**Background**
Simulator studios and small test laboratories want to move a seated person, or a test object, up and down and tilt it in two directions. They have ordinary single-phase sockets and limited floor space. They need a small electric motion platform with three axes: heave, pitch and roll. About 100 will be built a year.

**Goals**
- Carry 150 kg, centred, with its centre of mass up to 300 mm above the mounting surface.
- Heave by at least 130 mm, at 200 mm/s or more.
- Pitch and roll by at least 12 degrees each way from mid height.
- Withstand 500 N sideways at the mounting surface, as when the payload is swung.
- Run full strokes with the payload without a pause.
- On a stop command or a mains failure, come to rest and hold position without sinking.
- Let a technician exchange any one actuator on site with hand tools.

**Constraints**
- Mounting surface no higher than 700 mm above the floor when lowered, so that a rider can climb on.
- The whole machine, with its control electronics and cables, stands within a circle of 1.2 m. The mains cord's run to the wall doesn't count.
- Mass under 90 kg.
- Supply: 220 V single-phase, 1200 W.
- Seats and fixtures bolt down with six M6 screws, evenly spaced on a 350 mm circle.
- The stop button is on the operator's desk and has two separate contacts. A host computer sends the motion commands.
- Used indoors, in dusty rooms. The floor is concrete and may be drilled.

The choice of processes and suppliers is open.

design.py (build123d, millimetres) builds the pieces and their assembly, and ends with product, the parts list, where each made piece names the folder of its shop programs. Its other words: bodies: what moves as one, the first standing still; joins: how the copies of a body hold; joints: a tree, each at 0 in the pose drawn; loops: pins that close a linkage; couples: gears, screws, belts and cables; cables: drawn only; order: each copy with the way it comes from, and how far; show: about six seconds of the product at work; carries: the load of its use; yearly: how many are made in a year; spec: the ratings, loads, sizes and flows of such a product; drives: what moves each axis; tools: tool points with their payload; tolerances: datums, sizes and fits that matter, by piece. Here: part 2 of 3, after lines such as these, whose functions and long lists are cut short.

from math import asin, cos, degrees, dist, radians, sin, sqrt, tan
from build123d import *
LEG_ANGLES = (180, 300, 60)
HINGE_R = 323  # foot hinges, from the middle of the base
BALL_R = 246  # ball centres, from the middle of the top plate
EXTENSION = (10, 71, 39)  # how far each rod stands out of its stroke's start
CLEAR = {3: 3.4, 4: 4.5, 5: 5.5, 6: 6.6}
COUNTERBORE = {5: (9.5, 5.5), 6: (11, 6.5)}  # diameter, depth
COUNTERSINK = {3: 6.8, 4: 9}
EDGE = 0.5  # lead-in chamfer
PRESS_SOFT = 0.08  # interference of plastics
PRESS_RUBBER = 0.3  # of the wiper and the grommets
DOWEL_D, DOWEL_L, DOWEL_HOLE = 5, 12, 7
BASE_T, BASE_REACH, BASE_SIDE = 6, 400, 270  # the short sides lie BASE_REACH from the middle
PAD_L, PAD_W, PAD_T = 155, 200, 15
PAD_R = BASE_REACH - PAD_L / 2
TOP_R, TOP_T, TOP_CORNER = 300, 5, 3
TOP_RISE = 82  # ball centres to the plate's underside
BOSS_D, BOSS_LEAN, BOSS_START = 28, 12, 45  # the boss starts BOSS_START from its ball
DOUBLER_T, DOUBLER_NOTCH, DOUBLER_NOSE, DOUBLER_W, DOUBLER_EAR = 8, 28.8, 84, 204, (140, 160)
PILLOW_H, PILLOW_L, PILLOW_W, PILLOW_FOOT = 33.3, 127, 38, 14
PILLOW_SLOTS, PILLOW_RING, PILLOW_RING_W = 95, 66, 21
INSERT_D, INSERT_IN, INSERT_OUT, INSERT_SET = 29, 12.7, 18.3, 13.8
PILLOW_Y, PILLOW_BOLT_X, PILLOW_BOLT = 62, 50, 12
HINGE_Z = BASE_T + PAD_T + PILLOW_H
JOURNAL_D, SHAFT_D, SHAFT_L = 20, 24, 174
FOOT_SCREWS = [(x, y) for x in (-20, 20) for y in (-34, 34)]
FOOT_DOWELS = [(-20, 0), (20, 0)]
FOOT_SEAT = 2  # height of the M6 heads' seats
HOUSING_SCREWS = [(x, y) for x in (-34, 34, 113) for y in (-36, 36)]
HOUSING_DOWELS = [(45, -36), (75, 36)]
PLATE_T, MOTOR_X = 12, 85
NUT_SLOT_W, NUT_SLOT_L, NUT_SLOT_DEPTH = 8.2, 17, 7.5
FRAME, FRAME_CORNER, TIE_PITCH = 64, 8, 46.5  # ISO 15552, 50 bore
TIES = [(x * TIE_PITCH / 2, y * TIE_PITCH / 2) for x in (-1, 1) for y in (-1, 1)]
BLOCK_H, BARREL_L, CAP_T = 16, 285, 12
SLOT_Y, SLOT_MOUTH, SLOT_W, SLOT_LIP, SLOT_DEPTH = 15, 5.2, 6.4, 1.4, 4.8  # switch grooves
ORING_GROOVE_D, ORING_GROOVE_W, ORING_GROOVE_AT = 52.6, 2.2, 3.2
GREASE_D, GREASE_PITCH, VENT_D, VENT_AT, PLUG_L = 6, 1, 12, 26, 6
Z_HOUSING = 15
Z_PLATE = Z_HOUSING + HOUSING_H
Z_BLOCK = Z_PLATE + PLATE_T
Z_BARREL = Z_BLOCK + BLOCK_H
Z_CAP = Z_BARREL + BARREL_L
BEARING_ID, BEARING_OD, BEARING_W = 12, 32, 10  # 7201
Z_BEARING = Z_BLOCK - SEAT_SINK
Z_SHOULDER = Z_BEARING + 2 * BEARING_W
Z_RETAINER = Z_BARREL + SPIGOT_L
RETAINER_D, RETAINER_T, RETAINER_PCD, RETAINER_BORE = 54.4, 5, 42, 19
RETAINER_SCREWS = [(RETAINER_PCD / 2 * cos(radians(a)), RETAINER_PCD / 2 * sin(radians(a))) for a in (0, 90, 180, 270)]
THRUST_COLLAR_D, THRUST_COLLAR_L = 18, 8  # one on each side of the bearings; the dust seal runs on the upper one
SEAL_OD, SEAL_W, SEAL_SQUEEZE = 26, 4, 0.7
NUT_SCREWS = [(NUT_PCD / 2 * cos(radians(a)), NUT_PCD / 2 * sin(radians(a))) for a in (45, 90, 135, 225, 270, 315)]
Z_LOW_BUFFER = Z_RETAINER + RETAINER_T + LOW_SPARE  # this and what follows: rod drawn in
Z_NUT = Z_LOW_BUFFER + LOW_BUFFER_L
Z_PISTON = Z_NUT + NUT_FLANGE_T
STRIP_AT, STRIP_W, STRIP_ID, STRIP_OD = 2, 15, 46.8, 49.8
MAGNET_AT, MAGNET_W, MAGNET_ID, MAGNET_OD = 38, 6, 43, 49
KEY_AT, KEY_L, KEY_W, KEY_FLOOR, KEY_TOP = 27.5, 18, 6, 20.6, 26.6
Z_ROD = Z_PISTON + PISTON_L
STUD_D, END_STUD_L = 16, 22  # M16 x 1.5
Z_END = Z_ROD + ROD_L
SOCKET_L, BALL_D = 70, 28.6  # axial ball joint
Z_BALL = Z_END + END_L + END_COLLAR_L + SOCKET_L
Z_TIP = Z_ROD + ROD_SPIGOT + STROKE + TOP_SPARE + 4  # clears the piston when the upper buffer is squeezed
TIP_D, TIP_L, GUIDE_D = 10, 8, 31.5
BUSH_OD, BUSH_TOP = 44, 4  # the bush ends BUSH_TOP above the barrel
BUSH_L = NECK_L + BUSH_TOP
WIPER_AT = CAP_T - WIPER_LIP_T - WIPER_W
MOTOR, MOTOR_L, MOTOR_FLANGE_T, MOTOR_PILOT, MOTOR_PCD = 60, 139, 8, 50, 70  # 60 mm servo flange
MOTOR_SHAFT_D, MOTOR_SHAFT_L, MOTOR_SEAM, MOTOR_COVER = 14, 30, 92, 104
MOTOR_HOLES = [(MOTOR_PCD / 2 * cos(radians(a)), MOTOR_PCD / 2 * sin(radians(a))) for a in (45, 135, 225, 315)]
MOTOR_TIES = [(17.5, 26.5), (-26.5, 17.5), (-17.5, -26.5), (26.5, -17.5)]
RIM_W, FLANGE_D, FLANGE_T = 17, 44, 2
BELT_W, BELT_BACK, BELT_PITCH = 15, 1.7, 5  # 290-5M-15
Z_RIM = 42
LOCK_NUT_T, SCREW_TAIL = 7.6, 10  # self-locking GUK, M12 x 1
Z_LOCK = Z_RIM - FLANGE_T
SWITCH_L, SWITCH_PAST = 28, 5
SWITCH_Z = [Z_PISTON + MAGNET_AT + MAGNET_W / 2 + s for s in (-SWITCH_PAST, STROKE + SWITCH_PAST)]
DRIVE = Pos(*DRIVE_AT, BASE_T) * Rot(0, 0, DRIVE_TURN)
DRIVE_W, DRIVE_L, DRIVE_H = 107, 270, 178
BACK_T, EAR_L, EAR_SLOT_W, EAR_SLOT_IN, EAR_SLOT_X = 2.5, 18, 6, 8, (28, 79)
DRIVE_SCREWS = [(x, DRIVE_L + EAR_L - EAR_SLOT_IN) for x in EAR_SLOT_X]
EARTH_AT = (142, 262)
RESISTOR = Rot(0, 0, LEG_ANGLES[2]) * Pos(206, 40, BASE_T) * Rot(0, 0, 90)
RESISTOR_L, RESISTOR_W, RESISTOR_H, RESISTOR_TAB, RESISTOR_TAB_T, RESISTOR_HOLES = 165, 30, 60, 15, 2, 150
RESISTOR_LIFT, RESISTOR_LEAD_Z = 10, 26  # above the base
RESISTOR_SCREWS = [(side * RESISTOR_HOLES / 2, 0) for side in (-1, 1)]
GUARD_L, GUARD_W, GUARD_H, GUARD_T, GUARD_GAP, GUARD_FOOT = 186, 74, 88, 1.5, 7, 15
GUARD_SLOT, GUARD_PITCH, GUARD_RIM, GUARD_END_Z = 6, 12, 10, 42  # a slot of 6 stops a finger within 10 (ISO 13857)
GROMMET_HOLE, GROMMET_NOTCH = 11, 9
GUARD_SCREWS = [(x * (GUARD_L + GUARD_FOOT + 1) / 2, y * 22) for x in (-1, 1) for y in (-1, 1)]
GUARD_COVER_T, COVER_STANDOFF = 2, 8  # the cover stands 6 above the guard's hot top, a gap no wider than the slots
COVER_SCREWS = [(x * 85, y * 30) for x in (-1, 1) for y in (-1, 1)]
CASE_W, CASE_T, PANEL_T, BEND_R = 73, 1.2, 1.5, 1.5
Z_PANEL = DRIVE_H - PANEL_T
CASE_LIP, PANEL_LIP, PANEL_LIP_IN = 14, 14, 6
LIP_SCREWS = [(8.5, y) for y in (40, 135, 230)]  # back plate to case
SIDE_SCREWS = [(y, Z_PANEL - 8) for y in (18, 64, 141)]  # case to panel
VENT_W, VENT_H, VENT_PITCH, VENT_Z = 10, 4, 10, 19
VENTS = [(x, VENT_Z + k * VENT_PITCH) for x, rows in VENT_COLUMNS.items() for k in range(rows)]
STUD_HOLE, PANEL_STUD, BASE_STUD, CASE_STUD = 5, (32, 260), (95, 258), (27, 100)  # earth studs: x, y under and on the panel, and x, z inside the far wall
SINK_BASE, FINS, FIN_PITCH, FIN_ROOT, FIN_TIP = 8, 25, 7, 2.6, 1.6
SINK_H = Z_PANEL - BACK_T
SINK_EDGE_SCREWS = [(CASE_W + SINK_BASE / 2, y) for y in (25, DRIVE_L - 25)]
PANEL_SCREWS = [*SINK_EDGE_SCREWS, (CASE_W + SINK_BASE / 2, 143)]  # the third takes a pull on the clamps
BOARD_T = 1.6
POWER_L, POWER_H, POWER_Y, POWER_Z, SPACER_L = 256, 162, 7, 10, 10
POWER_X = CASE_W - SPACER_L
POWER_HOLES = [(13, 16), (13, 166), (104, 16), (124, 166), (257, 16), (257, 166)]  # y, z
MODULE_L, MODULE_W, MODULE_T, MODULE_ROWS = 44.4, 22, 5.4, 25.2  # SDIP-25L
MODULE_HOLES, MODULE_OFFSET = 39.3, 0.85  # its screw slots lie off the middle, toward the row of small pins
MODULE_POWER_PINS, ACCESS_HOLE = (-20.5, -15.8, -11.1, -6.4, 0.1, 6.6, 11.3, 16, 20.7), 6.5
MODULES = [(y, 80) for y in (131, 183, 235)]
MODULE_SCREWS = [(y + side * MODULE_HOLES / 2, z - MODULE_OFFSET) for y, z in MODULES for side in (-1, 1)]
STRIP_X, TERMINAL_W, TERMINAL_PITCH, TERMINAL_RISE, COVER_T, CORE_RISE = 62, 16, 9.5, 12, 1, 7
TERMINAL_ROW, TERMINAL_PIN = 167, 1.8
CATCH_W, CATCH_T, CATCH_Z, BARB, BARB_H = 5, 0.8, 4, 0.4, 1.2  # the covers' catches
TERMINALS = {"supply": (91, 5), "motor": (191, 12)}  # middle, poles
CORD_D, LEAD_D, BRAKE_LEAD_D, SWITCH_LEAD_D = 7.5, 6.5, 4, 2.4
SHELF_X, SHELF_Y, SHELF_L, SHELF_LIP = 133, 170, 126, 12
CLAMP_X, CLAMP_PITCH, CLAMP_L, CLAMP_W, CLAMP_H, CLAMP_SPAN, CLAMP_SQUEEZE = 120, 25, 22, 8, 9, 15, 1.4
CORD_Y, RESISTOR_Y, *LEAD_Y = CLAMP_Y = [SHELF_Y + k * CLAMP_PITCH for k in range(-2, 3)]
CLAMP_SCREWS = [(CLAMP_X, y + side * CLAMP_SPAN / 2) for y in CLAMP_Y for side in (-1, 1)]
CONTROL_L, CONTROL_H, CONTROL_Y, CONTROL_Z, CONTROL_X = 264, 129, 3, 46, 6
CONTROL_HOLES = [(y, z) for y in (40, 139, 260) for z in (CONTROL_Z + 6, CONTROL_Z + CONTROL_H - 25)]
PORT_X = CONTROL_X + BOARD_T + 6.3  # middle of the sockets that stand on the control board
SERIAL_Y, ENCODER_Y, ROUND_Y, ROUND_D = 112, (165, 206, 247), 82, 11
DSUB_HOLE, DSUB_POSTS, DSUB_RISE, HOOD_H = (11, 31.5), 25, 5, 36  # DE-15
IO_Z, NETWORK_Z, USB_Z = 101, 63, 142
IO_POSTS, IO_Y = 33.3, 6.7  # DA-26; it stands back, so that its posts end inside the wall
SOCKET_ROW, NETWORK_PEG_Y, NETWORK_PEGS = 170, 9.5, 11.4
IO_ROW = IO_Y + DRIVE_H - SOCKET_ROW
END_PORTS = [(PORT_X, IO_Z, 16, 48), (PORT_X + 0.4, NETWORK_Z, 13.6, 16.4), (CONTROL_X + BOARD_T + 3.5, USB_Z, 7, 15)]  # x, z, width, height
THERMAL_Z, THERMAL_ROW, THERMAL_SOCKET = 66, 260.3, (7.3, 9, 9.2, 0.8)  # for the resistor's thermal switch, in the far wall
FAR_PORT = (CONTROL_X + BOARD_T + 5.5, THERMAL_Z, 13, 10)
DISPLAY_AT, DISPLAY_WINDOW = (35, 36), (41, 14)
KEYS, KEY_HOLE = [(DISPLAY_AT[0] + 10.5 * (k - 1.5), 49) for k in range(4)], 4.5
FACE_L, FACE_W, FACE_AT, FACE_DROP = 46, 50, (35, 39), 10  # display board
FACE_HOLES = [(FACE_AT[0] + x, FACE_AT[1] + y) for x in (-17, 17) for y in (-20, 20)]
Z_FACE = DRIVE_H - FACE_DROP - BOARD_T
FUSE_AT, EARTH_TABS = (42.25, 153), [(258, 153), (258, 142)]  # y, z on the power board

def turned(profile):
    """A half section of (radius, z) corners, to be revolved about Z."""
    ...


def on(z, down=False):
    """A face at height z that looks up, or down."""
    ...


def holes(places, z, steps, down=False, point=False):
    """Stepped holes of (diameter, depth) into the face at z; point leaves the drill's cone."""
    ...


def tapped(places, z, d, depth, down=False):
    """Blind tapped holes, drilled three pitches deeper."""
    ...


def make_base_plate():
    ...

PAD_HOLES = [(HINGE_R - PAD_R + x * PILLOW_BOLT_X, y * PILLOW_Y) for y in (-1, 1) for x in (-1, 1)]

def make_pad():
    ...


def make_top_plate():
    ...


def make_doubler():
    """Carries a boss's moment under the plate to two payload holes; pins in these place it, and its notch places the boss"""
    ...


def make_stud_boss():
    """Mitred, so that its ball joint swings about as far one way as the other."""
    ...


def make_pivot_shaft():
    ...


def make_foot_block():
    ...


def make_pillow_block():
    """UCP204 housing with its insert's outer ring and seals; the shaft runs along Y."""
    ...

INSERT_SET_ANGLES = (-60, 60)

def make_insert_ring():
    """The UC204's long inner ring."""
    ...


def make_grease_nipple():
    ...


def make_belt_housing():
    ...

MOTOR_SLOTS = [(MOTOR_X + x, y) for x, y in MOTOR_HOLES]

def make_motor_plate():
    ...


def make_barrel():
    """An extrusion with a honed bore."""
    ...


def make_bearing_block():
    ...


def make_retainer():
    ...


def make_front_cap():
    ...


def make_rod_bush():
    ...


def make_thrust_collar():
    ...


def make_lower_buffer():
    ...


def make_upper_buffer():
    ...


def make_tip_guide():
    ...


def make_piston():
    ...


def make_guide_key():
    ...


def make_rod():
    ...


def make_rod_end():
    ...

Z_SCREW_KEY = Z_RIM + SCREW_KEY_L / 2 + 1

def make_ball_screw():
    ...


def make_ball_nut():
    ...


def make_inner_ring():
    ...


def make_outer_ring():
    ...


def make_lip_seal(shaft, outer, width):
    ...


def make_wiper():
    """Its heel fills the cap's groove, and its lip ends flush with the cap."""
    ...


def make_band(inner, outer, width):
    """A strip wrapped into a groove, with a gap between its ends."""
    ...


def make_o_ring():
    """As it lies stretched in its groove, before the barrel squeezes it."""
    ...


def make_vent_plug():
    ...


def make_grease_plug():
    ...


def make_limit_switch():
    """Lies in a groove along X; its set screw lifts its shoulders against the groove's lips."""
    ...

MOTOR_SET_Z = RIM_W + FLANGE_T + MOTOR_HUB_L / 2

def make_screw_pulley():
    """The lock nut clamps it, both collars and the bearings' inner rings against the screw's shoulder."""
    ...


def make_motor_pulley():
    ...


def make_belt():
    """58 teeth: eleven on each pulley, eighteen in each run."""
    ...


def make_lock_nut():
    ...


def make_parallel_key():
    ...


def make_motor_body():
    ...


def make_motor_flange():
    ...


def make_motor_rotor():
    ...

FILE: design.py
# ================================================================ ball joint: ball centre at the origin
def make_ball_socket():
    with BuildPart() as socket:
        with BuildSketch(Plane.XZ):
            with BuildLine():
                Polyline((22.5, 0), (21, 0), (21, 6), (0, 6), (0, -SOCKET_L), (14.5, -SOCKET_L), (15, 0.5 - SOCKET_L), (15, 11 - SOCKET_L), (12.5, 14 - SOCKET_L), (12.5, -31))
                ThreePointArc((12.5, -31), (19.7, -16), (22.5, 0))
            make_face()
        revolve(axis=Axis.Z)
        Sphere(BALL_D / 2 + 0.03, mode=Mode.SUBTRACT)
        with Locations((0, 15.5, 7 - SOCKET_L), (0, -15.5, 7 - SOCKET_L)):
            Box(30, 4, 14, mode=Mode.SUBTRACT)
        add(holes([(0, 0)], -SOCKET_L, [(STUD_D, 27)], down=True), mode=Mode.SUBTRACT)
    return socket.part


STUD_THREAD_AT, STUD_L = 26, 65


def make_ball_stud():
    with BuildPart() as stud:
        Sphere(BALL_D / 2)
        revolve(turned([(0, 0), (7, 0), (7, 16), (10.5, 20), (10.5, STUD_THREAD_AT - 1), (STUD_D / 2, STUD_THREAD_AT), (STUD_D / 2, STUD_L - 1), (STUD_D / 2 - 1, STUD_L), (0, STUD_L)]), Axis.Z)
        with Locations((10.5, 0, 21), (-10.5, 0, 21)):
            Box(4, 20, 10, mode=Mode.SUBTRACT)
    return stud.part


def make_boot():
    with BuildPart() as boot:
        with BuildSketch(Plane.XZ) as section:
            Polygon((21, 0), (23.5, 0), (23.5, 16), (14.5, 16), (13.5, 9), (15.3, 9), (16.1, 14), (21, 14), align=None)
            fillet(section.vertices().group_by(Axis.Y)[-1].sort_by(Axis.X)[-1], 4)
            fillet(section.vertices().group_by(Axis.Y)[-1].sort_by(Axis.X)[0], 1.5)
        revolve(axis=Axis.Z)
    return boot.part


# ================================================================ standard parts
def make_screw(d, length, head):
    """head: its half section from the bearing face up, the width of its key, and the key's depth."""
    outline, key, depth = head
    tip = min(0.12 * d, 0.6)
    with BuildPart() as screw:
        revolve(turned([(0, -length), (d / 2 - tip, -length), (d / 2, tip - length), *outline, (0, outline[-1][1])]), Axis.Z)
        with BuildSketch(on(outline[-1][1])):
            RegularPolygon(key / 2, 6, major_radius=False)
        extrude(amount=-depth, mode=Mode.SUBTRACT)
    return screw.part


def make_cap_screw(d, length):  # ISO 4762
    r, key = {3: (2.75, 2.5), 4: (3.5, 3), 5: (4.25, 4), 6: (5, 5), 12: (9, 10)}[d]
    return make_screw(d, length, ([(d / 2, 0), (r, 0), (r, 0.9 * d), (r - 0.09 * d, d)], key, 0.55 * d))


def make_button_screw(d, length):  # ISO 7380
    r, high, key = {3: (2.85, 1.65, 2), 5: (4.75, 2.75, 3), 6: (5.25, 3.3, 4)}[d]
    return make_screw(d, length, ([(d / 2, 0), (r, 0), (r, 0.15 * high), (0.9 * r, 0.4 * high), (0.7 * r, 0.75 * high), (0.47 * r, high)], key, 0.6 * high))


def make_sunk_screw(d, length):  # ISO 10642
    return make_screw(d, length, ([(d / 2, -0.62 * d), (1.12 * d, 0)], {3: 2, 4: 2.5}[d], 0.4 * d))


def make_set_screw(d, length):  # ISO 4026
    return make_screw(d, length, ([(d / 2, 0)], d / 2, 0.39 * length))


def make_tapping_screw():
    return make_screw(2.2, 9.5, ([(1.1, 0), (2.1, 0), (2.1, 1.1), (1.4, 1.8)], 1.3, 1))


def make_nut(d, flats, height):
    corner = flats / sqrt(3)
    edge = (corner - flats / 2) * tan(radians(30))
    with BuildPart() as nut:
        with BuildSketch():
            RegularPolygon(corner, 6)
        extrude(amount=height)
        revolve(turned([(d / 2, 0), (flats / 2 - 0.01, 0), (corner + 0.01, edge), (corner + 0.01, height - edge), (flats / 2 - 0.01, height), (d / 2, height)]), Axis.Z, mode=Mode.INTERSECT)
    return nut.part


def make_tube(inner, outer, length):
    with BuildPart() as tube:
        with BuildSketch():
            Circle(outer / 2)
            Circle(inner / 2, mode=Mode.SUBTRACT)
        extrude(amount=length)
    return tube.part


def make_dowel():
    r = DOWEL_D / 2
    with BuildPart() as dowel:
        revolve(turned([(0, 0), (r - EDGE, 0), (r, EDGE), (r, DOWEL_L - EDGE), (r - EDGE, DOWEL_L), (0, DOWEL_L)]), Axis.Z)
    return dowel.part


# ================================================================ drive
def sides(x, outward=1):
    """A plane across the drive at x, whose sketches read (y, z); outward = -1 is for holes into a face that looks left."""
    return Plane((x, 0, 0), x_dir=(0, outward, 0), z_dir=(outward, 0, 0))


BACK_SCREWS = LIP_SCREWS + SINK_EDGE_SCREWS


def make_back_outline():
    with BuildSketch() as outline:
        with Locations((DRIVE_W / 2, DRIVE_L / 2)):
            RectangleRounded(DRIVE_W, DRIVE_L + 2 * EAR_L, 2)
        with Locations(*[(x, y) for x in EAR_SLOT_X for y in (-EAR_L, DRIVE_L + EAR_L)]):
            SlotCenterToCenter(2 * EAR_SLOT_IN, EAR_SLOT_W, rotation=90, mode=Mode.SUBTRACT)
    return outline.sketch


def make_back_plate():
    with BuildPart() as plate:
        extrude(make_back_outline(), BACK_T)
        with Locations(*at(0, BACK_SCREWS, down=True)):
            CounterSinkHole(CLEAR[3] / 2, COUNTERSINK[3] / 2, BACK_T, 90)
    return plate.part


def make_fold(corner, thickness, leg_x, leg_z):
    """The section of a right-angled bend in the XZ plane: its outer corner, and its legs' signed lengths."""
    (x, z), sx, sz = corner, 1 if leg_x > 0 else -1, 1 if leg_z > 0 else -1
    with BuildSketch(Plane.XZ) as fold:
        Polygon((x, z), (x + leg_x, z), (x + leg_x, z + sz * thickness), (x + sx * thickness, z + sz * thickness), (x + sx * thickness, z + leg_z), (x, z + leg_z), align=None)
        fillet(fold.vertices().sort_by_distance((x, z, 0))[1], BEND_R)
        fillet(fold.vertices().sort_by_distance((x, z, 0))[0], BEND_R + thickness)
    return fold.sketch


LIP_RELIEF = 1.6
CLINCH_HOLE = 4.2


def make_drive_case():
    """Left wall, both ends and a lip for the back plate, from one blank."""
    outer = BEND_R + CASE_T
    with BuildPart() as case:
        with BuildSketch(on(BACK_T)):
            with Locations((CASE_W, DRIVE_L / 2)):
                RectangleRounded(2 * CASE_W, DRIVE_L, outer)
                RectangleRounded(2 * (CASE_W - CASE_T), DRIVE_L - 2 * CASE_T, BEND_R, mode=Mode.SUBTRACT)
            Rectangle(CASE_W, DRIVE_L, align=Align.MIN, mode=Mode.INTERSECT)
        extrude(amount=SINK_H)
        with Locations((0, DRIVE_L / 2, BACK_T)):
            Box(3 * CASE_T, DRIVE_L - 2 * (PANEL_LIP_IN - LIP_RELIEF), 2 * (outer + 1), mode=Mode.SUBTRACT)
        extrude(Pos(0, PANEL_LIP_IN, 0) * make_fold((0, BACK_T), CASE_T, CASE_LIP, outer + 1), DRIVE_L - 2 * PANEL_LIP_IN, dir=(0, 1, 0))
        add(holes(LIP_SCREWS, BACK_T + CASE_T, [(CLINCH_HOLE, CASE_T)]), mode=Mode.SUBTRACT)
        with BuildSketch(sides(0)):
            with Locations(*CONTROL_HOLES):
                Circle(CLINCH_HOLE / 2)
            with Locations(*SIDE_SCREWS):
                Circle(CLEAR[3] / 2)
        extrude(amount=CASE_T, mode=Mode.SUBTRACT)
        with BuildSketch(Plane.XZ):
            with Locations(*VENTS):
                Rectangle(VENT_W, VENT_H)
            for x, z, width, height in END_PORTS:
                with Locations((x, z)):
                    Rectangle(width, height)
        extrude(amount=-CASE_T, mode=Mode.SUBTRACT)
        with BuildSketch(Plane.XZ.offset(-DRIVE_L)):
            with Locations(*VENTS):
                Rectangle(VENT_W, VENT_H)
            with Locations(FAR_PORT[:2]):
                Rectangle(*FAR_PORT[2:])
            with Locations(CASE_STUD):
                Circle(STUD_HOLE / 2)
        extrude(amount=CASE_T, mode=Mode.SUBTRACT)
    return case.part


def make_panel_openings():
    with BuildSketch() as openings:
        with Locations(DISPLAY_AT):
            Rectangle(*DISPLAY_WINDOW)
        for places, d in ((KEYS, KEY_HOLE), (FACE_HOLES + CLAMP_SCREWS, CLINCH_HOLE), (PANEL_SCREWS, CLEAR[3]), ([(PORT_X, ROUND_Y)], ROUND_D), ([PANEL_STUD, BASE_STUD], STUD_HOLE)):
            with Locations(*places):
                Circle(d / 2)
        with Locations(*[(PORT_X, y) for y in (SERIAL_Y, *ENCODER_Y)]):
            RectangleRounded(*DSUB_HOLE, 2)
        for y, poles in TERMINALS.values():
            with Locations((STRIP_X, y)):
                Rectangle(TERMINAL_W + 1, poles * TERMINAL_PITCH + 3)
    return openings.sketch


def make_drive_panel():
    """Its lip hangs inside the case's left wall; a second lip stiffens the clamps' shelf, and rounds its edge."""
    reach = CASE_T + BEND_R + PANEL_T + 1
    with BuildPart() as panel:
        with BuildSketch(on(Z_PANEL)):
            Rectangle(DRIVE_W, DRIVE_L, align=Align.MIN)
            with Locations((0, DRIVE_L / 2)):
                Rectangle(2 * reach, DRIVE_L - 2 * (PANEL_LIP_IN - LIP_RELIEF), mode=Mode.SUBTRACT)
        extrude(amount=PANEL_T)
        extrude(Pos(0, PANEL_LIP_IN, 0) * make_fold((CASE_T, DRIVE_H), PANEL_T, reach - CASE_T, -PANEL_LIP), DRIVE_L - 2 * PANEL_LIP_IN, dir=(0, 1, 0))
        extrude(Pos(0, SHELF_Y, 0) * make_fold((SHELF_X, DRIVE_H), PANEL_T, DRIVE_W - SHELF_X, -SHELF_LIP), SHELF_L / 2, both=True)
        extrude(Pos(0, 0, Z_PANEL) * make_panel_openings(), PANEL_T, dir=(0, 0, 1), mode=Mode.SUBTRACT)
        with BuildSketch(sides(CASE_T)):
            with Locations(*SIDE_SCREWS):
                Circle(CLINCH_HOLE / 2)
        extrude(amount=PANEL_T, mode=Mode.SUBTRACT)
    return panel.part


def sink_corners():
    """The extrusion's outline in (x, z): a base with tapered fins."""
    root, corners = CASE_W + SINK_BASE, [(CASE_W, BACK_T), (CASE_W + SINK_BASE, BACK_T)]
    for k in range(FINS):
        z = BACK_T + SINK_H / 2 + (k - (FINS - 1) / 2) * FIN_PITCH
        corners += [(root, z - FIN_ROOT / 2), (DRIVE_W, z - FIN_TIP / 2), (DRIVE_W, z + FIN_TIP / 2), (root, z + FIN_ROOT / 2)]
    return corners + [(root, Z_PANEL), (CASE_W, Z_PANEL)]


SINK_FACE_SCREWS = POWER_HOLES + MODULE_SCREWS
SINK_TAP = 5.5


def make_heat_sink():
    with BuildPart() as sink:
        with BuildSketch(Plane.XZ):
            Polygon(*sink_corners(), align=None)
        extrude(amount=DRIVE_L, dir=(0, 1, 0))
        add(tapped(PANEL_SCREWS, Z_PANEL, 3, 8) + tapped(SINK_EDGE_SCREWS, BACK_T, 3, 8, down=True), mode=Mode.SUBTRACT)
        add([sides(CASE_W, -1).location * hole for hole in tapped([(-y, z) for y, z in SINK_FACE_SCREWS], 0, 3, SINK_TAP)], mode=Mode.SUBTRACT)
    return sink.part


def make_board(outline, bores):
    """outline: left, bottom, length, height; bores: (places, diameter)."""
    left, bottom, length, height = outline
    with BuildPart() as board:
        with BuildSketch():
            with Locations((left, bottom)):
                Rectangle(length, height, align=Align.MIN)
            for places, d in bores:
                with Locations(*places):
                    Circle(d / 2, mode=Mode.SUBTRACT)
        extrude(amount=BOARD_T)
    return board.part


def pole_places(poles):
    return [(k - (poles - 1) / 2) * TERMINAL_PITCH for k in range(poles)]


# The screw holes come first; then those for a driver, for the fuse holder, for heavy pins and for the sockets' pegs.
POWER_BOARD = (-POWER_Y - POWER_L, POWER_Z, POWER_L, POWER_H), [
    ([(-y, z) for y, z in POWER_HOLES], 3.2), ([(-y, z) for y, z in MODULE_SCREWS], ACCESS_HOLE), ([(-FUSE_AT[0], FUSE_AT[1])], 3.2),
    ([(-y - pole, TERMINAL_ROW) for y, poles in TERMINALS.values() for pole in pole_places(poles)], TERMINAL_PIN),
    ([(pin - y, z + MODULE_ROWS / 2) for y, z in MODULES for pin in MODULE_POWER_PINS], 1.5)]
CONTROL_BOARD = (CONTROL_Y, CONTROL_Z, CONTROL_L, CONTROL_H), [
    (CONTROL_HOLES, 3.2), ([(y + side * DSUB_POSTS / 2, SOCKET_ROW) for y in (SERIAL_Y, *ENCODER_Y) for side in (-1, 1)], 3.2),
    ([(y, z + side * span / 2) for y, z, span in ((NETWORK_PEG_Y, NETWORK_Z, NETWORK_PEGS), (IO_ROW, IO_Z, IO_POSTS)) for side in (-1, 1)], 3.2)]
DISPLAY_BOARD = (FACE_AT[0] - FACE_L / 2, FACE_AT[1] - FACE_W / 2, FACE_L, FACE_W), [(FACE_HOLES, 3.2)]


def make_power_board():
    return make_board(*POWER_BOARD)


def make_control_board():
    return make_board(*CONTROL_BOARD)


def make_display_board():
    return make_board(*DISPLAY_BOARD)


SPACER_STUD, SPACER_TAP = {3: 4.5, 5: 5.5}, 7


def make_spacer(d, flats, length):
    with BuildPart() as spacer:
        with BuildSketch():
            RegularPolygon(flats / 2, 6, major_radius=False)
        extrude(amount=length)
        Cylinder(d / 2, SPACER_STUD[d], align=(Align.CENTER, Align.CENTER, Align.MAX))
        add(holes([(0, 0)], length, [(d, SPACER_TAP)]), mode=Mode.SUBTRACT)
    return spacer.part


def make_clinch_nut():
    with BuildPart() as nut:
        revolve(turned([(1.5, -0.9), (CLINCH_HOLE / 2, -0.9), (CLINCH_HOLE / 2, 0), (3.15, 0), (3.15, 1.5), (1.5, 1.5)]), Axis.Z)
    return nut.part


def make_inverter_module():
    with BuildPart() as module:
        with BuildSketch():
            with Locations((0, -MODULE_OFFSET)):
                Rectangle(MODULE_L, MODULE_W)
                with GridLocations(MODULE_L, 0, 2, 1):
                    SlotCenterToCenter(MODULE_L - MODULE_HOLES, CLEAR[3], mode=Mode.SUBTRACT)
        extrude(amount=MODULE_T)
        with Locations((0, 0, 2.5)):
            Box(MODULE_HOLES - 6, MODULE_ROWS, 0.6)
        with BuildSketch(on(2.2)):
            with GridLocations(0, MODULE_ROWS, 1, 2):
                Rectangle(MODULE_L - 2, 0.6)
        extrude(amount=SPACER_L - 2.2)
    return module.part


def make_braking_resistor():
    """A ribbed aluminium case, upright on its foot; its lead leaves toward -X, and its thermal switch's toward +X."""
    with BuildPart() as resistor:
        with BuildSketch():
            RectangleRounded(RESISTOR_L, RESISTOR_W, 3)
            with Locations(*RESISTOR_SCREWS):
                Circle(CLEAR[5] / 2, mode=Mode.SUBTRACT)
        extrude(amount=RESISTOR_TAB_T)
        with BuildSketch(Plane.YZ):
            Rectangle(RESISTOR_W, RESISTOR_H, align=(Align.CENTER, Align.MIN))
            with Locations((0, RESISTOR_H / 2)):
                with GridLocations(RESISTOR_W, 6, 2, 8):
                    Rectangle(4, 3, mode=Mode.SUBTRACT)
        extrude(amount=RESISTOR_L / 2 - RESISTOR_TAB, both=True)
    return resistor.part


def make_guard_slots(span, low, high):
    """A row of upright slots across a wall of this span."""
    with BuildSketch() as slots:
        with Locations((0, (low + high) / 2)):
            with GridLocations(GUARD_PITCH, 0, (span - 2 * GUARD_RIM - GUARD_SLOT) // GUARD_PITCH + 1, 1):
                SlotOverall(high - low, GUARD_SLOT, rotation=90)
    return slots.sketch


GUARD_SLOTS = {"top": (GUARD_L, GUARD_RIM - GUARD_W / 2, GUARD_W / 2 - GUARD_RIM), "side": (GUARD_L, GUARD_GAP + GUARD_RIM, GUARD_H - GUARD_RIM),
               "end": (GUARD_W, GUARD_END_Z, GUARD_H - GUARD_RIM)}


def make_lead_notch(depth):
    """A grommet's hole, open downward."""
    with BuildSketch() as notch:
        with Locations((0, RESISTOR_LEAD_Z)):
            Circle(GROMMET_HOLE / 2)
            Rectangle(GROMMET_NOTCH, depth, align=(Align.CENTER, Align.MAX))
    return notch.sketch


def make_resistor_guard():
    """A slotted hood that is lowered over the leads; air gets in under its long walls"""
    outer = BEND_R + GUARD_T
    length, width = GUARD_L - 2 * outer, GUARD_W - 2 * outer
    side = make_fold((GUARD_W / 2, GUARD_H), GUARD_T, -GUARD_W / 2, GUARD_GAP - GUARD_H)
    end = make_fold((GUARD_L / 2, GUARD_H), GUARD_T, -GUARD_L / 2, -GUARD_H / 2)
    foot = make_fold((GUARD_L / 2 - GUARD_T, 0), GUARD_T, GUARD_FOOT + GUARD_T, GUARD_H / 2)
    with BuildPart() as guard:
        for turn in (0, 180):
            for section, a, span in ((side, 90, length), (end, 0, width), (foot, 0, width)):
                extrude(Rot(0, 0, turn + a) * section, span / 2, both=True)
        for plane, wall, reach in ((on(GUARD_H), "top", GUARD_T), (Plane.XZ, "side", GUARD_W), (Plane.YZ, "end", GUARD_L)):
            extrude(plane * make_guard_slots(*GUARD_SLOTS[wall]), reach, both=True, mode=Mode.SUBTRACT)
        extrude(Plane.YZ * make_lead_notch(RESISTOR_LEAD_Z), GUARD_L, both=True, mode=Mode.SUBTRACT)
        add(holes(GUARD_SCREWS, GUARD_T, [(CLEAR[5], GUARD_T)]), mode=Mode.SUBTRACT)
        add(holes(COVER_SCREWS, GUARD_H, [(CLEAR[3], GUARD_T)]), mode=Mode.SUBTRACT)
    return guard.part


def make_guard_cover():
    """Keeps hands off the guard's hot top; the warm air leaves under its edges."""
    with BuildPart() as cover:
        with BuildSketch():
            RectangleRounded(GUARD_L, GUARD_W, TOP_CORNER)
            with Locations(*COVER_SCREWS):
                Circle(CLINCH_HOLE / 2, mode=Mode.SUBTRACT)
        extrude(amount=GUARD_COVER_T)
    return cover.part


def make_grommet():
    bore, groove, rim, lip = CORD_D / 2, (GROMMET_HOLE + PRESS_RUBBER) / 2, GROMMET_HOLE / 2 + 2.5, 1.5
    with BuildPart() as grommet:
        revolve(turned([(bore, -lip), (rim, -lip), (rim, 0), (groove, 0), (groove, GUARD_T), (rim, GUARD_T), (rim, GUARD_T + lip), (bore, GUARD_T + lip)]), Axis.Z)
    return grommet.part


def make_terminal_strip(poles):
    """A barrier strip that stands on the power board's edge; z = 0 is the panel's face, the wires come from +X."""
    length, edge = poles * TERMINAL_PITCH + 2, POWER_Z + POWER_H - DRIVE_H
    with BuildPart() as strip:
        with BuildSketch(on(edge)):
            Rectangle(TERMINAL_W, length)
        extrude(amount=TERMINAL_RISE - COVER_T - edge)
        with BuildSketch(on(edge)):
            with Locations((-TERMINAL_W / 2, 0)):
                Rectangle(POWER_X - BOARD_T - STRIP_X + TERMINAL_W / 2, length, align=(Align.MIN, Align.CENTER))
        extrude(amount=-10)
        with BuildSketch(on(3)):
            with Locations(*[(2, y) for y in pole_places(poles)]):
                Rectangle(TERMINAL_W, TERMINAL_PITCH - 1.5)
        extrude(amount=TERMINAL_RISE, mode=Mode.SUBTRACT)
        with BuildSketch(on(3)):
            with Locations(*[(0, y) for y in pole_places(poles)]):
                Circle(3.3)
        extrude(amount=3)
        with Locations(*[(0, y, 6) for y in pole_places(poles)]):
            Box(4, 0.8, 2, mode=Mode.SUBTRACT)
            Box(0.8, 4, 2, mode=Mode.SUBTRACT)
        with Locations(*[(0, side * length / 2, CATCH_Z + BARB_H / 2) for side in (-1, 1)]):
            Box(CATCH_W, 2 * BARB, BARB_H, mode=Mode.SUBTRACT)
    return strip.part


def make_terminal_cover(poles):
    """Clips over the strip's ends; it has a hole for a test probe at each pole."""
    end = poles * TERMINAL_PITCH / 2 + 1
    catch = [(end, TERMINAL_RISE), (end, CATCH_Z + BARB_H), (end - BARB, CATCH_Z + BARB_H), (end, CATCH_Z), (end + CATCH_T, CATCH_Z), (end + CATCH_T, TERMINAL_RISE)]
    with BuildPart() as cover:
        with BuildSketch(on(TERMINAL_RISE - COVER_T)):
            Rectangle(TERMINAL_W, 2 * end)
            with Locations(*[(0, y) for y in pole_places(poles)]):
                Circle(1.25, mode=Mode.SUBTRACT)
        extrude(amount=COVER_T)
        with BuildSketch(Plane.YZ):
            Polygon(*catch, align=None)
            mirror(about=Plane.YZ)
        extrude(amount=CATCH_W / 2, both=True)
    return cover.part


def make_dsub_shell(posts=DSUB_POSTS):
    wide, narrow = posts / 2 - 4.2, posts / 2 - 5.3
    with BuildSketch() as shell:
        Polygon((-4, -narrow), (4, -wide), (4, wide), (-4, narrow), align=None)
        fillet(shell.vertices(), 2)
    return shell.sketch


DSUB_SCREWS, IO_SCREWS = [[(0, side * posts / 2) for side in (-1, 1)] for posts in (DSUB_POSTS, IO_POSTS)]


def make_dsub_socket(posts, columns):
    """Right-angled, on the control board; z = 0 is the panel's face."""
    screws = [(0, side * posts / 2) for side in (-1, 1)]
    with BuildPart() as socket:
        with BuildSketch(on(-PANEL_T - 0.2)):
            Rectangle(2 * (PORT_X - CONTROL_X - BOARD_T), posts + 6)
        extrude(amount=-13)
        extrude(Pos(0, 0, -PANEL_T - 0.2) * make_dsub_shell(posts), DSUB_RISE + PANEL_T, dir=(0, 0, 1))
        with BuildSketch(on(-PANEL_T - 0.2)):
            with Locations(*screws):
                RegularPolygon(2.4, 6, major_radius=False)
        extrude(amount=DSUB_RISE + PANEL_T + 0.2)
        add(holes(screws, DSUB_RISE, [(3, 6)]), mode=Mode.SUBTRACT)
        add(holes([(2 * row, 2.3 * (k - columns // 2) + 0.6 * (-1) ** row) for row in (-1, 0, 1) for k in range(columns)], DSUB_RISE, [(1.1, 4)]), mode=Mode.SUBTRACT)
    return socket.part


def make_signal_plug():
    """A DE-15 plug in its hood; z = 0 rests on the socket's posts."""
    with BuildPart() as plug:
        with BuildSketch(Plane.YZ):
            Polygon((-16, 0), (16, 0), (16, 14), (9, 14), (9, 24), (6.5, HOOD_H), (-6.5, HOOD_H), (-9, 24), (-9, 14), (-16, 14), align=None)
        extrude(amount=7.5, both=True)
        with BuildSketch(on(HOOD_H)):
            Circle(5)
        extrude(amount=6)
        with BuildSketch():
            offset(make_dsub_shell(), 0.6)
            add(make_dsub_shell(), mode=Mode.SUBTRACT)
        extrude(amount=-DSUB_RISE)
        add(holes(DSUB_SCREWS, 14, [(3.2, 14)]), mode=Mode.SUBTRACT)
    return plug.part


def make_round_socket():
    """Mini-DIN; z = 0 is the panel's face."""
    with BuildPart() as socket:
        with BuildSketch(on(-PANEL_T - 0.2)):
            Rectangle(2 * (PORT_X - CONTROL_X - BOARD_T), 14)
        extrude(amount=-13)
        with BuildSketch(on(-PANEL_T - 0.2)):
            Circle(4.9)
            Circle(4, mode=Mode.SUBTRACT)
            with PolarLocations(2.6, 6):
                Circle(0.5)
        extrude(amount=-7, mode=Mode.SUBTRACT)
    return socket.part


def make_end_socket(width, height, depth, wall):
    """A shrouded socket on the control board, with its mouth toward -Y; it stands on x = 0."""
    with BuildPart() as socket:
        with BuildSketch(Plane.XZ):
            Rectangle(width, height, align=(Align.MIN, Align.CENTER))
        extrude(amount=-depth)
        with BuildSketch(Plane.XZ):
            with Locations((width / 2, 0)):
                Rectangle(width - 2 * wall, height - 2 * wall)
        extrude(amount=-0.7 * depth, mode=Mode.SUBTRACT)
    return socket.part


THERMAL_PLUG_L, THERMAL_POLES = 10, (-1.9, 1.9)


def make_thermal_plug():
    width, height, depth, wall = THERMAL_SOCKET
    with BuildPart() as plug:
        with BuildSketch(Plane.XZ):
            with Locations((width / 2, 0)):
                Rectangle(width - 2 * wall + PRESS_SOFT, height - 2 * wall + PRESS_SOFT)
        extrude(amount=-0.65 * depth)
        with BuildSketch(Plane.XZ):
            Rectangle(11, height - 1, align=(Align.MIN, Align.CENTER))
        extrude(amount=THERMAL_PLUG_L)
        with Locations(*[Plane((11, -THERMAL_PLUG_L / 2, z), z_dir=(1, 0, 0)) for z in THERMAL_POLES]):
            Hole(1.4, 2)
        with Locations(*[Plane((width / 2, -THERMAL_PLUG_L, z), z_dir=(0, -1, 0)) for z in THERMAL_POLES]):
            Hole(1.2, 4)
    return plug.part


def make_display():
    with BuildPart() as display:
        with BuildSketch():
            Rectangle(DISPLAY_WINDOW[0] - 0.8, DISPLAY_WINDOW[1] - 1)
        extrude(amount=FACE_DROP - 0.5)
    return display.part


def make_key():
    with BuildPart() as key:
        with BuildSketch():
            Rectangle(6, 6)
        extrude(amount=3.6)
        with BuildSketch():
            Circle(1.75)
        extrude(amount=FACE_DROP + 2)
    return key.part


# A power lead's plug has 2 x 2 poles and a signal lead's 3 x 3, so that neither goes into the other.
POWER_PLUG_W, SIGNAL_PLUG_W, INLINE_L, INLINE_HOOD_L, HOOD_GRIP_T = 13, 17, 24, 26, 12
HOOD_ROOM, HOOD_SQUEEZE = 14, 0.92  # where the cores' room ends, and an entry's share of its lead's diameter
SIDE_ENTRIES = [((-5.5, 0), BRAKE_LEAD_D), ((5, -1.6), SWITCH_LEAD_D), ((5, 1.6), SWITCH_LEAD_D)]  # beside the encoder's


def make_inline_connector(width):
    with BuildPart() as connector:
        with BuildSketch():
            RectangleRounded(width, width, 1)
        extrude(amount=INLINE_L / 2 + 6, both=True)
        with Locations((0, width / 2 + 1, 0)):
            Box(6, 2, INLINE_L - 6)
        add(holes([(0, 0)], INLINE_L, [(LEAD_D, 2 * INLINE_L)]), mode=Mode.SUBTRACT)
    return connector.part


def hood_screws(width):
    return [Pos(side * (width + 1) / 2, -HOOD_GRIP_T / 2, INLINE_HOOD_L - 3.5) * Rot(90, 0, 0) for side in (-1, 1)]


def make_inline_hood(width, side_entries=()):
    side = [(width / 2 + 2, 0), (width / 2 + 2, 15), (HOOD_GRIP_T / 2, 19), (HOOD_GRIP_T / 2, INLINE_HOOD_L)]
    with BuildPart() as hood:
        with BuildSketch(Plane.YZ):
            Polygon(*side, *[(-y, z) for y, z in reversed(side)], align=None)
            with Locations((0, 10)):
                with GridLocations(width + 4, 4, 2, 2):
                    Rectangle(1, 2, mode=Mode.SUBTRACT)
        extrude(amount=width / 2 + 3.5, both=True)
        with BuildSketch():
            RectangleRounded(width - PRESS_SOFT, width - PRESS_SOFT, 1)
        extrude(amount=6, mode=Mode.SUBTRACT)
        with BuildSketch():
            RectangleRounded(width - 1.5, width - 1.5, 1)
        extrude(amount=HOOD_ROOM, mode=Mode.SUBTRACT)
        for place, d in (((0, 0), LEAD_D), *side_entries):
            add(holes([place], INLINE_HOOD_L, [(HOOD_SQUEEZE * d, INLINE_HOOD_L - HOOD_ROOM)]), mode=Mode.SUBTRACT)
        with Locations(*hood_screws(width)):
            Hole(0.85, HOOD_GRIP_T - 1)
    return hood.part


CORE_D, SLEEVE_D, SLEEVE_AT, SLEEVE_L = 2.4, 4.6, 6, 10


def make_fork_terminal():
    with BuildPart() as sleeve:
        revolve(turned([(CORE_D / 2, 0), (SLEEVE_D / 2 - 0.5, 0), (SLEEVE_D / 2 - 0.5, 4), (SLEEVE_D / 2, 5), (SLEEVE_D / 2, SLEEVE_L), (CORE_D / 2, SLEEVE_L)]), Axis.Z)
    return sleeve.part


BARE_FORK_AT, BARE_FORK_L, SUPPLY_CORE_D = 3.5, 4.5, 2.6


def make_bare_fork():
    return make_tube(SUPPLY_CORE_D, SUPPLY_CORE_D + 1.2, BARE_FORK_L)


MAINS_PLUG_T = 26


def make_mains_plug():
    """The cord enters at the origin, along Z."""
    with BuildPart() as plug:
        with BuildSketch(Plane.XZ):
            Polygon((-6, 0), (6, 0), (8, 14), (16, 26), (16, 42), (-16, 42), (-16, 26), (-8, 14), align=None)
        extrude(amount=MAINS_PLUG_T / 2, both=True)
        with BuildSketch(on(42)):
            with PolarLocations(8, 3, start_angle=90):
                Rectangle(6.4, 1.5)
        extrude(amount=18)
    return plug.part

def make_cord_clamp(d):
    """A saddle for a cord that runs along X; screwed down on its feet, it squeezes the sheath against the shelf."""
    with BuildPart() as clamp:
        with BuildSketch(Plane.YZ) as section:
            Rectangle(CLAMP_L, CLAMP_H, align=(Align.CENTER, Align.MIN))
            fillet(section.vertices().group_by(Axis.Y)[-1], 0.6)
            SlotOverall(2 * (d - CLAMP_SQUEEZE), d, rotation=90, mode=Mode.SUBTRACT)
        extrude(amount=CLAMP_W / 2, both=True)
        add(holes([(0, side * CLAMP_SPAN / 2) for side in (-1, 1)], CLAMP_H, [(CLEAR[3], CLAMP_H)]), mode=Mode.SUBTRACT)
    return clamp.part


TOOTHED_T, LUG_T, WASHER_T = 0.6, 0.8, 1


def make_toothed_washer():
    with BuildPart() as washer:
        with BuildSketch():
            Circle(5)
            Circle(2.65, mode=Mode.SUBTRACT)
            with PolarLocations(5, 8):
                Rectangle(2.4, 1.4, mode=Mode.SUBTRACT)
        extrude(amount=TOOTHED_T)
    return washer.part


def make_earth_lug():
    with BuildPart() as lug:
        with BuildSketch():
            Circle(5)
            Rectangle(4, 10, align=(Align.CENTER, Align.MAX))
            Circle(2.65, mode=Mode.SUBTRACT)
        extrude(amount=LUG_T)
        with Locations((0, -12, 2)):
            Box(4, 6, 4)
    return lug.part


def make_earth_stud():
    with BuildPart() as stud:
        revolve(turned([(0, 0), (STUD_HOLE / 2, 0), (STUD_HOLE / 2, 9.4), (STUD_HOLE / 2 - 0.6, 10), (0, 10)]), Axis.Z)
    return stud.part


def leg_frame(k, lean):
    return Rot(0, 0, LEG_ANGLES[k]) * Pos(HINGE_R, 0, HINGE_Z) * Rot(0, -lean, 0)


def ball_centres(leans):
    return [(leg_frame(k, lean) * Pos(0, 0, Z_BALL + EXTENSION[k])).position for k, lean in enumerate(leans)]


def solve_leans():
    """The legs lean inward until their balls are as far apart as the plate holds them."""
    leans = [9.0] * 3
    for _ in range(30):
        balls = ball_centres(leans)
        gaps = [dist(tuple(balls[k - 1]), tuple(balls[k - 2])) - BALL_R * sqrt(3) for k in range(3)]
        leans = [lean + (sum(gaps) - 2 * gap) / 16 for lean, gap in zip(leans, gaps)]
    return leans


LEANS = solve_leans()
BALLS = ball_centres(LEANS)
MIDDLE = sum(BALLS, Vector()) / 3
PLATFORM = Plane(MIDDLE, x_dir=MIDDLE - BALLS[0], z_dir=(BALLS[1] - BALLS[0]).cross(BALLS[2] - BALLS[0])).location
LEGS = [leg_frame(k, lean) for k, lean in enumerate(LEANS)]
RODS = [leg * Pos(0, 0, out) for leg, out in zip(LEGS, EXTENSION)]
MOTORS = [leg * Pos(MOTOR_X, 0, Z_BLOCK) for leg in LEGS]
STUDS = [PLATFORM * Rot(0, 0, a) * Pos(BALL_R, 0, 0) * Rot(0, -BOSS_LEAN, 0) for a in LEG_ANGLES]
DOUBLERS = [PLATFORM * Rot(0, 0, a) * Pos(0, 0, TOP_RISE - DOUBLER_T) for a in LEG_ANGLES]
PADS = [Rot(0, 0, a) * Pos(PAD_R, 0, BASE_T) for a in LEG_ANGLES]
SIDES = [Rot(0, 0, a) * Pos(0, PILLOW_Y, 0) for a in (0, 180)]
PILLOWS = [leg_frame(k, 0) * side for k in range(3) for side in SIDES]
INSERTS = [leg * side for leg in LEGS for side in SIDES]
INSERT_SETS = [Pos(0, INSERT_SET, 0) * Rot(0, a, 0) * Pos(0, 0, JOURNAL_D / 2 + 5) for a in INSERT_SET_ANGLES]
NIPPLE = Rot(0, 45, 0) * Pos(0, 0, PILLOW_RING / 2 + 1.5)
SWITCH_SIDES = (-1, 1, 1)
SWITCHES = [leg * Plane((x, side * (FRAME / 2 - SLOT_DEPTH), z), x_dir=(0, 0, 1), z_dir=(0, side, 0)).location
            for leg, side in zip(LEGS, SWITCH_SIDES) for x, z in zip((SLOT_Y, -SLOT_Y), SWITCH_Z)]
GUIDE_KEYS = [Plane((side * KEY_FLOOR, 0, Z_PISTON + KEY_AT), x_dir=(0, 0, 1), z_dir=(side, 0, 0)).location for side in (-1, 1)]
FLIP = Rot(180, 0, 0)


def copies(piece, frames, *places):
    """The piece at each place in each frame."""
    return [frame * place * piece for frame in frames for place in places or [Location()]]


def at(z, places=((0, 0),), down=False):
    return [Pos(x, y, z) * (FLIP if down else Location()) for x, y in places]


def left_face(x, places):
    """Places (y, z) on a face of the drive at x that looks left."""
    return [sides(x, -1).location * Pos(-y, z) for y, z in places]


def right_face(x, places):
    return [sides(x).location * Pos(y, z) for y, z in places]


DSUBS = at(DRIVE_H, [(PORT_X, y) for y in (SERIAL_Y, *ENCODER_Y)])
HOODS = [socket * Pos(0, 0, DSUB_RISE) for socket in DSUBS[1:]]
STRIPS = {name: Pos(STRIP_X, y, DRIVE_H) for name, (y, _) in TERMINALS.items()}
IO_SOCKET = Plane((PORT_X, IO_Y, IO_Z), x_dir=(1, 0, 0), z_dir=(0, -1, 0)).location
END_SOCKETS = [Pos(CONTROL_X + BOARD_T, CASE_T + 0.5, z) for z in (NETWORK_Z, USB_Z)]
THERMAL = DRIVE * Pos(CONTROL_X + BOARD_T, DRIVE_L - CASE_T - 0.5, THERMAL_Z) * FLIP
FORKS, BARE_FORKS = [[STRIPS[name] * Pos(x, y, CORE_RISE) * Rot(0, 90, 0) for y in pole_places(TERMINALS[name][1])] for name, x in (("motor", SLEEVE_AT), ("supply", BARE_FORK_AT))]
GROMMETS = [RESISTOR * Rot(0, 0, a) * Pos(GUARD_L / 2 - GUARD_T, 0, RESISTOR_LEAD_Z) * Rot(0, 90, 0) for a in (0, 180)]
RESISTOR_SEATS = [RESISTOR * place for place in at(RESISTOR_LIFT + RESISTOR_TAB_T, RESISTOR_SCREWS) + at(GUARD_T, GUARD_SCREWS)]
# Earth bonds, one wire to each: on the base, under the panel, in the case, and on the panel for the base's wire.
# Each stands on a spot that is masked from the coating, and its lug points along -Y.
BONDS = [DRIVE * Pos(*EARTH_AT), DRIVE * Pos(*PANEL_STUD, Z_PANEL) * FLIP * Rot(0, 0, 90), DRIVE * Pos(CASE_STUD[0], DRIVE_L - CASE_T, CASE_STUD[1]) * Rot(90, 0, 180),
         DRIVE * Pos(*BASE_STUD, DRIVE_H) * Rot(0, 0, 90)]
BOND_T = TOOTHED_T + LUG_T + WASHER_T
# Each motor's power and signal leads end in inline plugs: middle and heading, in the leg's frame.
HANGING = [((146, -16, 22), (0, -0.15, -1)), ((141, 16, 4), (-0.1, 0, -1))]
INLINE_AT = [[HANGING[0], ((112, 12, -28), (-0.8, -0.55, -0.2))], [((139, 16, -24), (0.18, 0.9, -0.43)), ((158, 6, 3), (0.18, 0.9, -0.43))], HANGING]
INLINES = [leg * Plane(middle, x_dir=Vector(heading).cross(Vector(1, 0, 0)), z_dir=heading).location for leg, pair in zip(LEGS, INLINE_AT) for middle, heading in pair]
POWER_INLINES, SIGNAL_INLINES = INLINES[::2], INLINES[1::2]
INLINE_ENDS = [Rot(0, 180, 0) * Pos(0, 0, INLINE_L / 2), Pos(0, 0, INLINE_L / 2)]
HOOD_SCREWS = [[plug * end * screw for end in INLINE_ENDS for screw in hood_screws(width)] for plug, width in zip(INLINES, (POWER_PLUG_W, SIGNAL_PLUG_W) * 3)]
MAINS_PLUG = Plane((112, -178, BASE_T + MAINS_PLUG_T / 2), x_dir=(-1, 2, 0), z_dir=(2, 1, 0)).location


if __name__ == "__main__":
    assembly = Compound(children=[
        Location() * make_base_plate(),  # Base plate-1
        *copies(make_pad(), PADS),  # Pad
        *copies(make_pillow_block(), PILLOWS),  # Pillow block
        *copies(make_grease_nipple(), PILLOWS, NIPPLE),  # Grease nipple
        *copies(make_tube(13, 24, 2.5), PADS, *at(PAD_T + PILLOW_FOOT, PAD_HOLES)),  # Pillow washer
        *copies(make_cap_screw(PILLOW_BOLT, 30), PADS, *at(PAD_T + PILLOW_FOOT + 2.5, PAD_HOLES)),  # Pillow screw
        *copies(make_insert_ring(), INSERTS),  # Insert ring
        *copies(make_set_screw(6, 5), INSERTS, *INSERT_SETS),  # Insert set screw
        *copies(make_pivot_shaft(), LEGS, Rot(90, 0, 0)),  # Pivot shaft
        *copies(make_foot_block(), LEGS),  # Foot block
        *copies(make_cap_screw(6, 25), LEGS, *at(FOOT_SEAT, FOOT_SCREWS, down=True)),  # Foot screw
        *copies(make_dowel(), LEGS, *at(Z_HOUSING - DOWEL_HOLE, FOOT_DOWELS)),  # Foot dowel
        *copies(make_belt_housing(), LEGS, *at(Z_HOUSING)),  # Belt housing
        *copies(make_cap_screw(5, 50), LEGS, *at(Z_HOUSING + COUNTERBORE[5][1], HOUSING_SCREWS, down=True)),  # Housing screw
        *copies(make_dowel(), LEGS, *at(Z_PLATE - DOWEL_HOLE, HOUSING_DOWELS)),  # Housing dowel
        *copies(make_motor_plate(), LEGS, *at(Z_PLATE)),  # Motor plate
        *copies(make_cap_screw(6, 35), LEGS, *at(Z_PLATE + COUNTERBORE[6][1], TIES, down=True)),  # Barrel screw
        *copies(make_bearing_block(), LEGS, *at(Z_BLOCK)),  # Bearing block
        *copies(make_outer_ring(), LEGS, *at(Z_BEARING), *at(Z_BEARING + BEARING_W)),  # Bearing outer ring
        *copies(make_inner_ring(), LEGS, *at(Z_BEARING), *at(Z_BEARING + BEARING_W)),  # Bearing inner ring
        *copies(make_thrust_collar(), LEGS, *at(Z_SHOULDER), *at(Z_BEARING - THRUST_COLLAR_L)),  # Thrust collar
        *copies(make_retainer(), LEGS, *at(Z_RETAINER)),  # Retainer
        *copies(make_sunk_screw(4, 12), LEGS, *at(Z_RETAINER + RETAINER_T, RETAINER_SCREWS)),  # Retainer screw
        *copies(make_lip_seal(THRUST_COLLAR_D, SEAL_OD + SEAL_SQUEEZE, SEAL_W), LEGS, *at(Z_RETAINER - SEAL_W)),  # Dust seal
        *copies(make_o_ring(), LEGS, *at(Z_BARREL + ORING_GROOVE_AT), *at(Z_CAP - ORING_GROOVE_AT)),  # O-ring
        *copies(make_barrel(), LEGS, *at(Z_BARREL)),  # Barrel
        *copies(make_vent_plug(), LEGS, Pos(0, -FRAME / 2, Z_BARREL + VENT_AT) * Rot(90, 0, 0)),  # Vent plug
        *copies(make_grease_plug(), LEGS, Pos(0, FRAME / 2, Z_BARREL + BARREL_L / 2) * Rot(-90, 0, 0)),  # Grease plug
        *copies(make_limit_switch(), SWITCHES),  # Limit switch
        *copies(make_set_screw(3, 4), SWITCHES, Pos(SWITCH_L / 2 - 4, 0, 4)),  # Switch screw
        *copies(make_front_cap(), LEGS, *at(Z_CAP)),  # Front cap
        *copies(make_cap_screw(6, 20), LEGS, *at(Z_CAP + CAP_T - COUNTERBORE[6][1], TIES)),  # Cap screw
        *copies(make_rod_bush(), LEGS, *at(Z_CAP + BUSH_TOP - BUSH_L)),  # Rod bush
        *copies(make_upper_buffer(), RODS, *at(Z_ROD)),  # Upper buffer
        *copies(make_wiper(), LEGS, *at(Z_CAP + WIPER_AT)),  # Wiper
        *copies(make_motor_body(), MOTORS),  # Motor body
        *copies(make_motor_flange(), MOTORS),  # Motor flange
        *copies(make_motor_rotor(), MOTORS),  # Motor rotor
        *copies(make_cap_screw(3, 6), MOTORS, *at(MOTOR_COVER, MOTOR_TIES)),  # Motor tie screw
        *copies(make_cap_screw(5, 18), MOTORS, *at(MOTOR_FLANGE_T, MOTOR_HOLES)),  # Motor screw
        *copies(make_nut(5, 8, 4.7), LEGS, *at(Z_PLATE + NUT_SLOT_DEPTH, MOTOR_SLOTS, down=True)),  # Motor nut
        *copies(make_motor_pulley(), LEGS, Pos(MOTOR_X, 0, Z_RIM)),  # Motor pulley
        *copies(make_set_screw(4, 5), LEGS, Pos(MOTOR_X + MOTOR_SHAFT_D / 2 + 2 + 5, 0, Z_RIM + MOTOR_SET_Z) * Rot(0, 90, 0)),  # Pulley set screw
        *copies(make_belt(), LEGS, *at(Z_RIM + (RIM_W - BELT_W) / 2)),  # Belt
        *copies(make_screw_pulley(), LEGS, *at(Z_RIM)),  # Screw pulley
        *copies(make_parallel_key(), LEGS, Pos(BEARING_ID / 2 - 2.5, 0, Z_SCREW_KEY) * Rot(0, 90, 0)),  # Pulley key
        *copies(make_lock_nut(), LEGS, *at(Z_LOCK - LOCK_NUT_T)),  # Lock nut
        *copies(make_ball_screw(), LEGS),  # Ball screw
        *copies(make_tip_guide(), LEGS, *at(Z_TIP)),  # Tip guide
        *copies(make_tube(6.4, 18, 1.6), LEGS, *at(Z_TIP + TIP_L)),  # Tip washer
        *copies(make_button_screw(6, 12), LEGS, *at(Z_TIP + TIP_L + 1.6)),  # Tip screw
        *copies(make_ball_nut(), RODS, *at(Z_NUT)),  # Ball nut
        *copies(make_cap_screw(5, 20), RODS, *at(Z_NUT, NUT_SCREWS, down=True)),  # Nut screw
        *copies(make_lower_buffer(), RODS, *at(Z_LOW_BUFFER)),  # Lower buffer
        *copies(make_piston(), RODS, *at(Z_PISTON)),  # Piston
        *copies(make_band(STRIP_ID, STRIP_OD, STRIP_W), RODS, *at(Z_PISTON + STRIP_AT)),  # Wear strip
        *copies(make_band(MAGNET_ID, MAGNET_OD, MAGNET_W), RODS, *at(Z_PISTON + MAGNET_AT)),  # Magnet band
        *copies(make_guide_key(), RODS, *GUIDE_KEYS),  # Guide key
        *copies(make_rod(), RODS, *at(Z_ROD)),  # Rod
        *copies(make_rod_end(), RODS, *at(Z_END)),  # Rod end
        *copies(make_ball_socket(), RODS, *at(Z_BALL)),  # Ball socket
        *copies(make_boot(), RODS, *at(Z_BALL)),  # Boot
        *copies(make_ball_stud(), STUDS),  # Ball stud
        *copies(make_nut(STUD_D, 24, 8), STUDS, *at(BOSS_START - 8)),  # Stud nut
        *copies(make_stud_boss(), STUDS, *at(BOSS_START)),  # Stud boss
        *copies(make_doubler(), DOUBLERS),  # Doubler
        PLATFORM * Pos(0, 0, TOP_RISE) * make_top_plate(),  # Top plate-1
        DRIVE * make_back_plate(),  # Drive back plate-1
        DRIVE * make_drive_case(),  # Drive case-1
        DRIVE * make_drive_panel(),  # Drive panel-1
        DRIVE * make_heat_sink(),  # Heat sink-1
        *copies(make_sunk_screw(3, 8), [DRIVE], *at(0, BACK_SCREWS, down=True)),  # Back screw
        *copies(make_button_screw(3, 8), [DRIVE], *at(DRIVE_H, PANEL_SCREWS)),  # Panel screw
        *copies(make_button_screw(3, 5), [DRIVE], *left_face(0, SIDE_SCREWS)),  # Side screw
        *copies(make_clinch_nut(), [DRIVE], *at(BACK_T + CASE_T, LIP_SCREWS), *right_face(CASE_T + PANEL_T, SIDE_SCREWS), *at(Z_PANEL, CLAMP_SCREWS, down=True)),  # Clinch nut
        *copies(make_button_screw(5, 8), [DRIVE], *at(BACK_T, DRIVE_SCREWS)),  # Drive screw
        *copies(make_cord_clamp(CORD_D), [DRIVE], *at(DRIVE_H, [(CLAMP_X, y) for y in (CORD_Y, RESISTOR_Y)])),  # Cord clamp
        *copies(make_cord_clamp(LEAD_D), [DRIVE], *at(DRIVE_H, [(CLAMP_X, y) for y in LEAD_Y])),  # Cable clamp
        *copies(make_button_screw(3, 12), [DRIVE], *at(DRIVE_H + CLAMP_H, CLAMP_SCREWS)),  # Clip screw
        *copies(make_toothed_washer(), BONDS + RESISTOR_SEATS),  # Toothed washer
        *copies(make_earth_lug(), BONDS, *at(TOOTHED_T)),  # Earth lug
        *copies(make_tube(5.3, 10, WASHER_T), BONDS, *at(TOOTHED_T + LUG_T)),  # Earth washer
        BONDS[0] * Pos(0, 0, BOND_T) * make_button_screw(5, 8),  # Earth screw-1
        *copies(make_earth_stud(), [seat * Pos(0, 0, -t) for seat, t in zip(BONDS[1:], (PANEL_T, CASE_T, PANEL_T))]),  # Earth stud
        *copies(make_nut(5, 8, 4.7), BONDS[1:], *at(BOND_T)),  # Earth nut
        DRIVE * sides(POWER_X, -1).location * make_power_board(),  # Power board-1
        *copies(make_spacer(3, 5.5, SPACER_L), [DRIVE], *left_face(CASE_W, POWER_HOLES)),  # Spacer
        *copies(make_button_screw(3, 6), [DRIVE], *left_face(POWER_X - BOARD_T, POWER_HOLES), *right_face(CONTROL_X + BOARD_T, CONTROL_HOLES), *at(Z_FACE, FACE_HOLES, down=True)),  # Board screw
        *copies(make_inverter_module(), [DRIVE], *left_face(CASE_W, MODULES)),  # Inverter module
        *copies(make_button_screw(3, 10), [DRIVE], *left_face(CASE_W - MODULE_T, MODULE_SCREWS)),  # Module screw
        *copies(make_spacer(5, 8, RESISTOR_LIFT), [RESISTOR], *at(0, RESISTOR_SCREWS)),  # Resistor spacer
        RESISTOR * Pos(0, 0, RESISTOR_LIFT) * make_braking_resistor(),  # Braking resistor-1
        RESISTOR * make_resistor_guard(),  # Resistor guard-1
        RESISTOR * Pos(0, 0, GUARD_H + COVER_STANDOFF - GUARD_COVER_T) * make_guard_cover(),  # Guard cover-1
        *copies(make_tube(3, CLINCH_HOLE, COVER_STANDOFF), [RESISTOR], *at(GUARD_H + COVER_STANDOFF, COVER_SCREWS, down=True)),  # Cover standoff
        *copies(make_button_screw(3, 5), [RESISTOR], *at(GUARD_H - GUARD_T, COVER_SCREWS, down=True)),  # Cover screw
        *copies(make_button_screw(5, 8), RESISTOR_SEATS, *at(TOOTHED_T)),  # Resistor screw
        *copies(make_grommet(), GROMMETS),  # Grommet
        DRIVE * STRIPS["supply"] * make_terminal_strip(TERMINALS["supply"][1]),  # Supply terminal-1
        DRIVE * STRIPS["motor"] * make_terminal_strip(TERMINALS["motor"][1]),  # Motor terminal-1
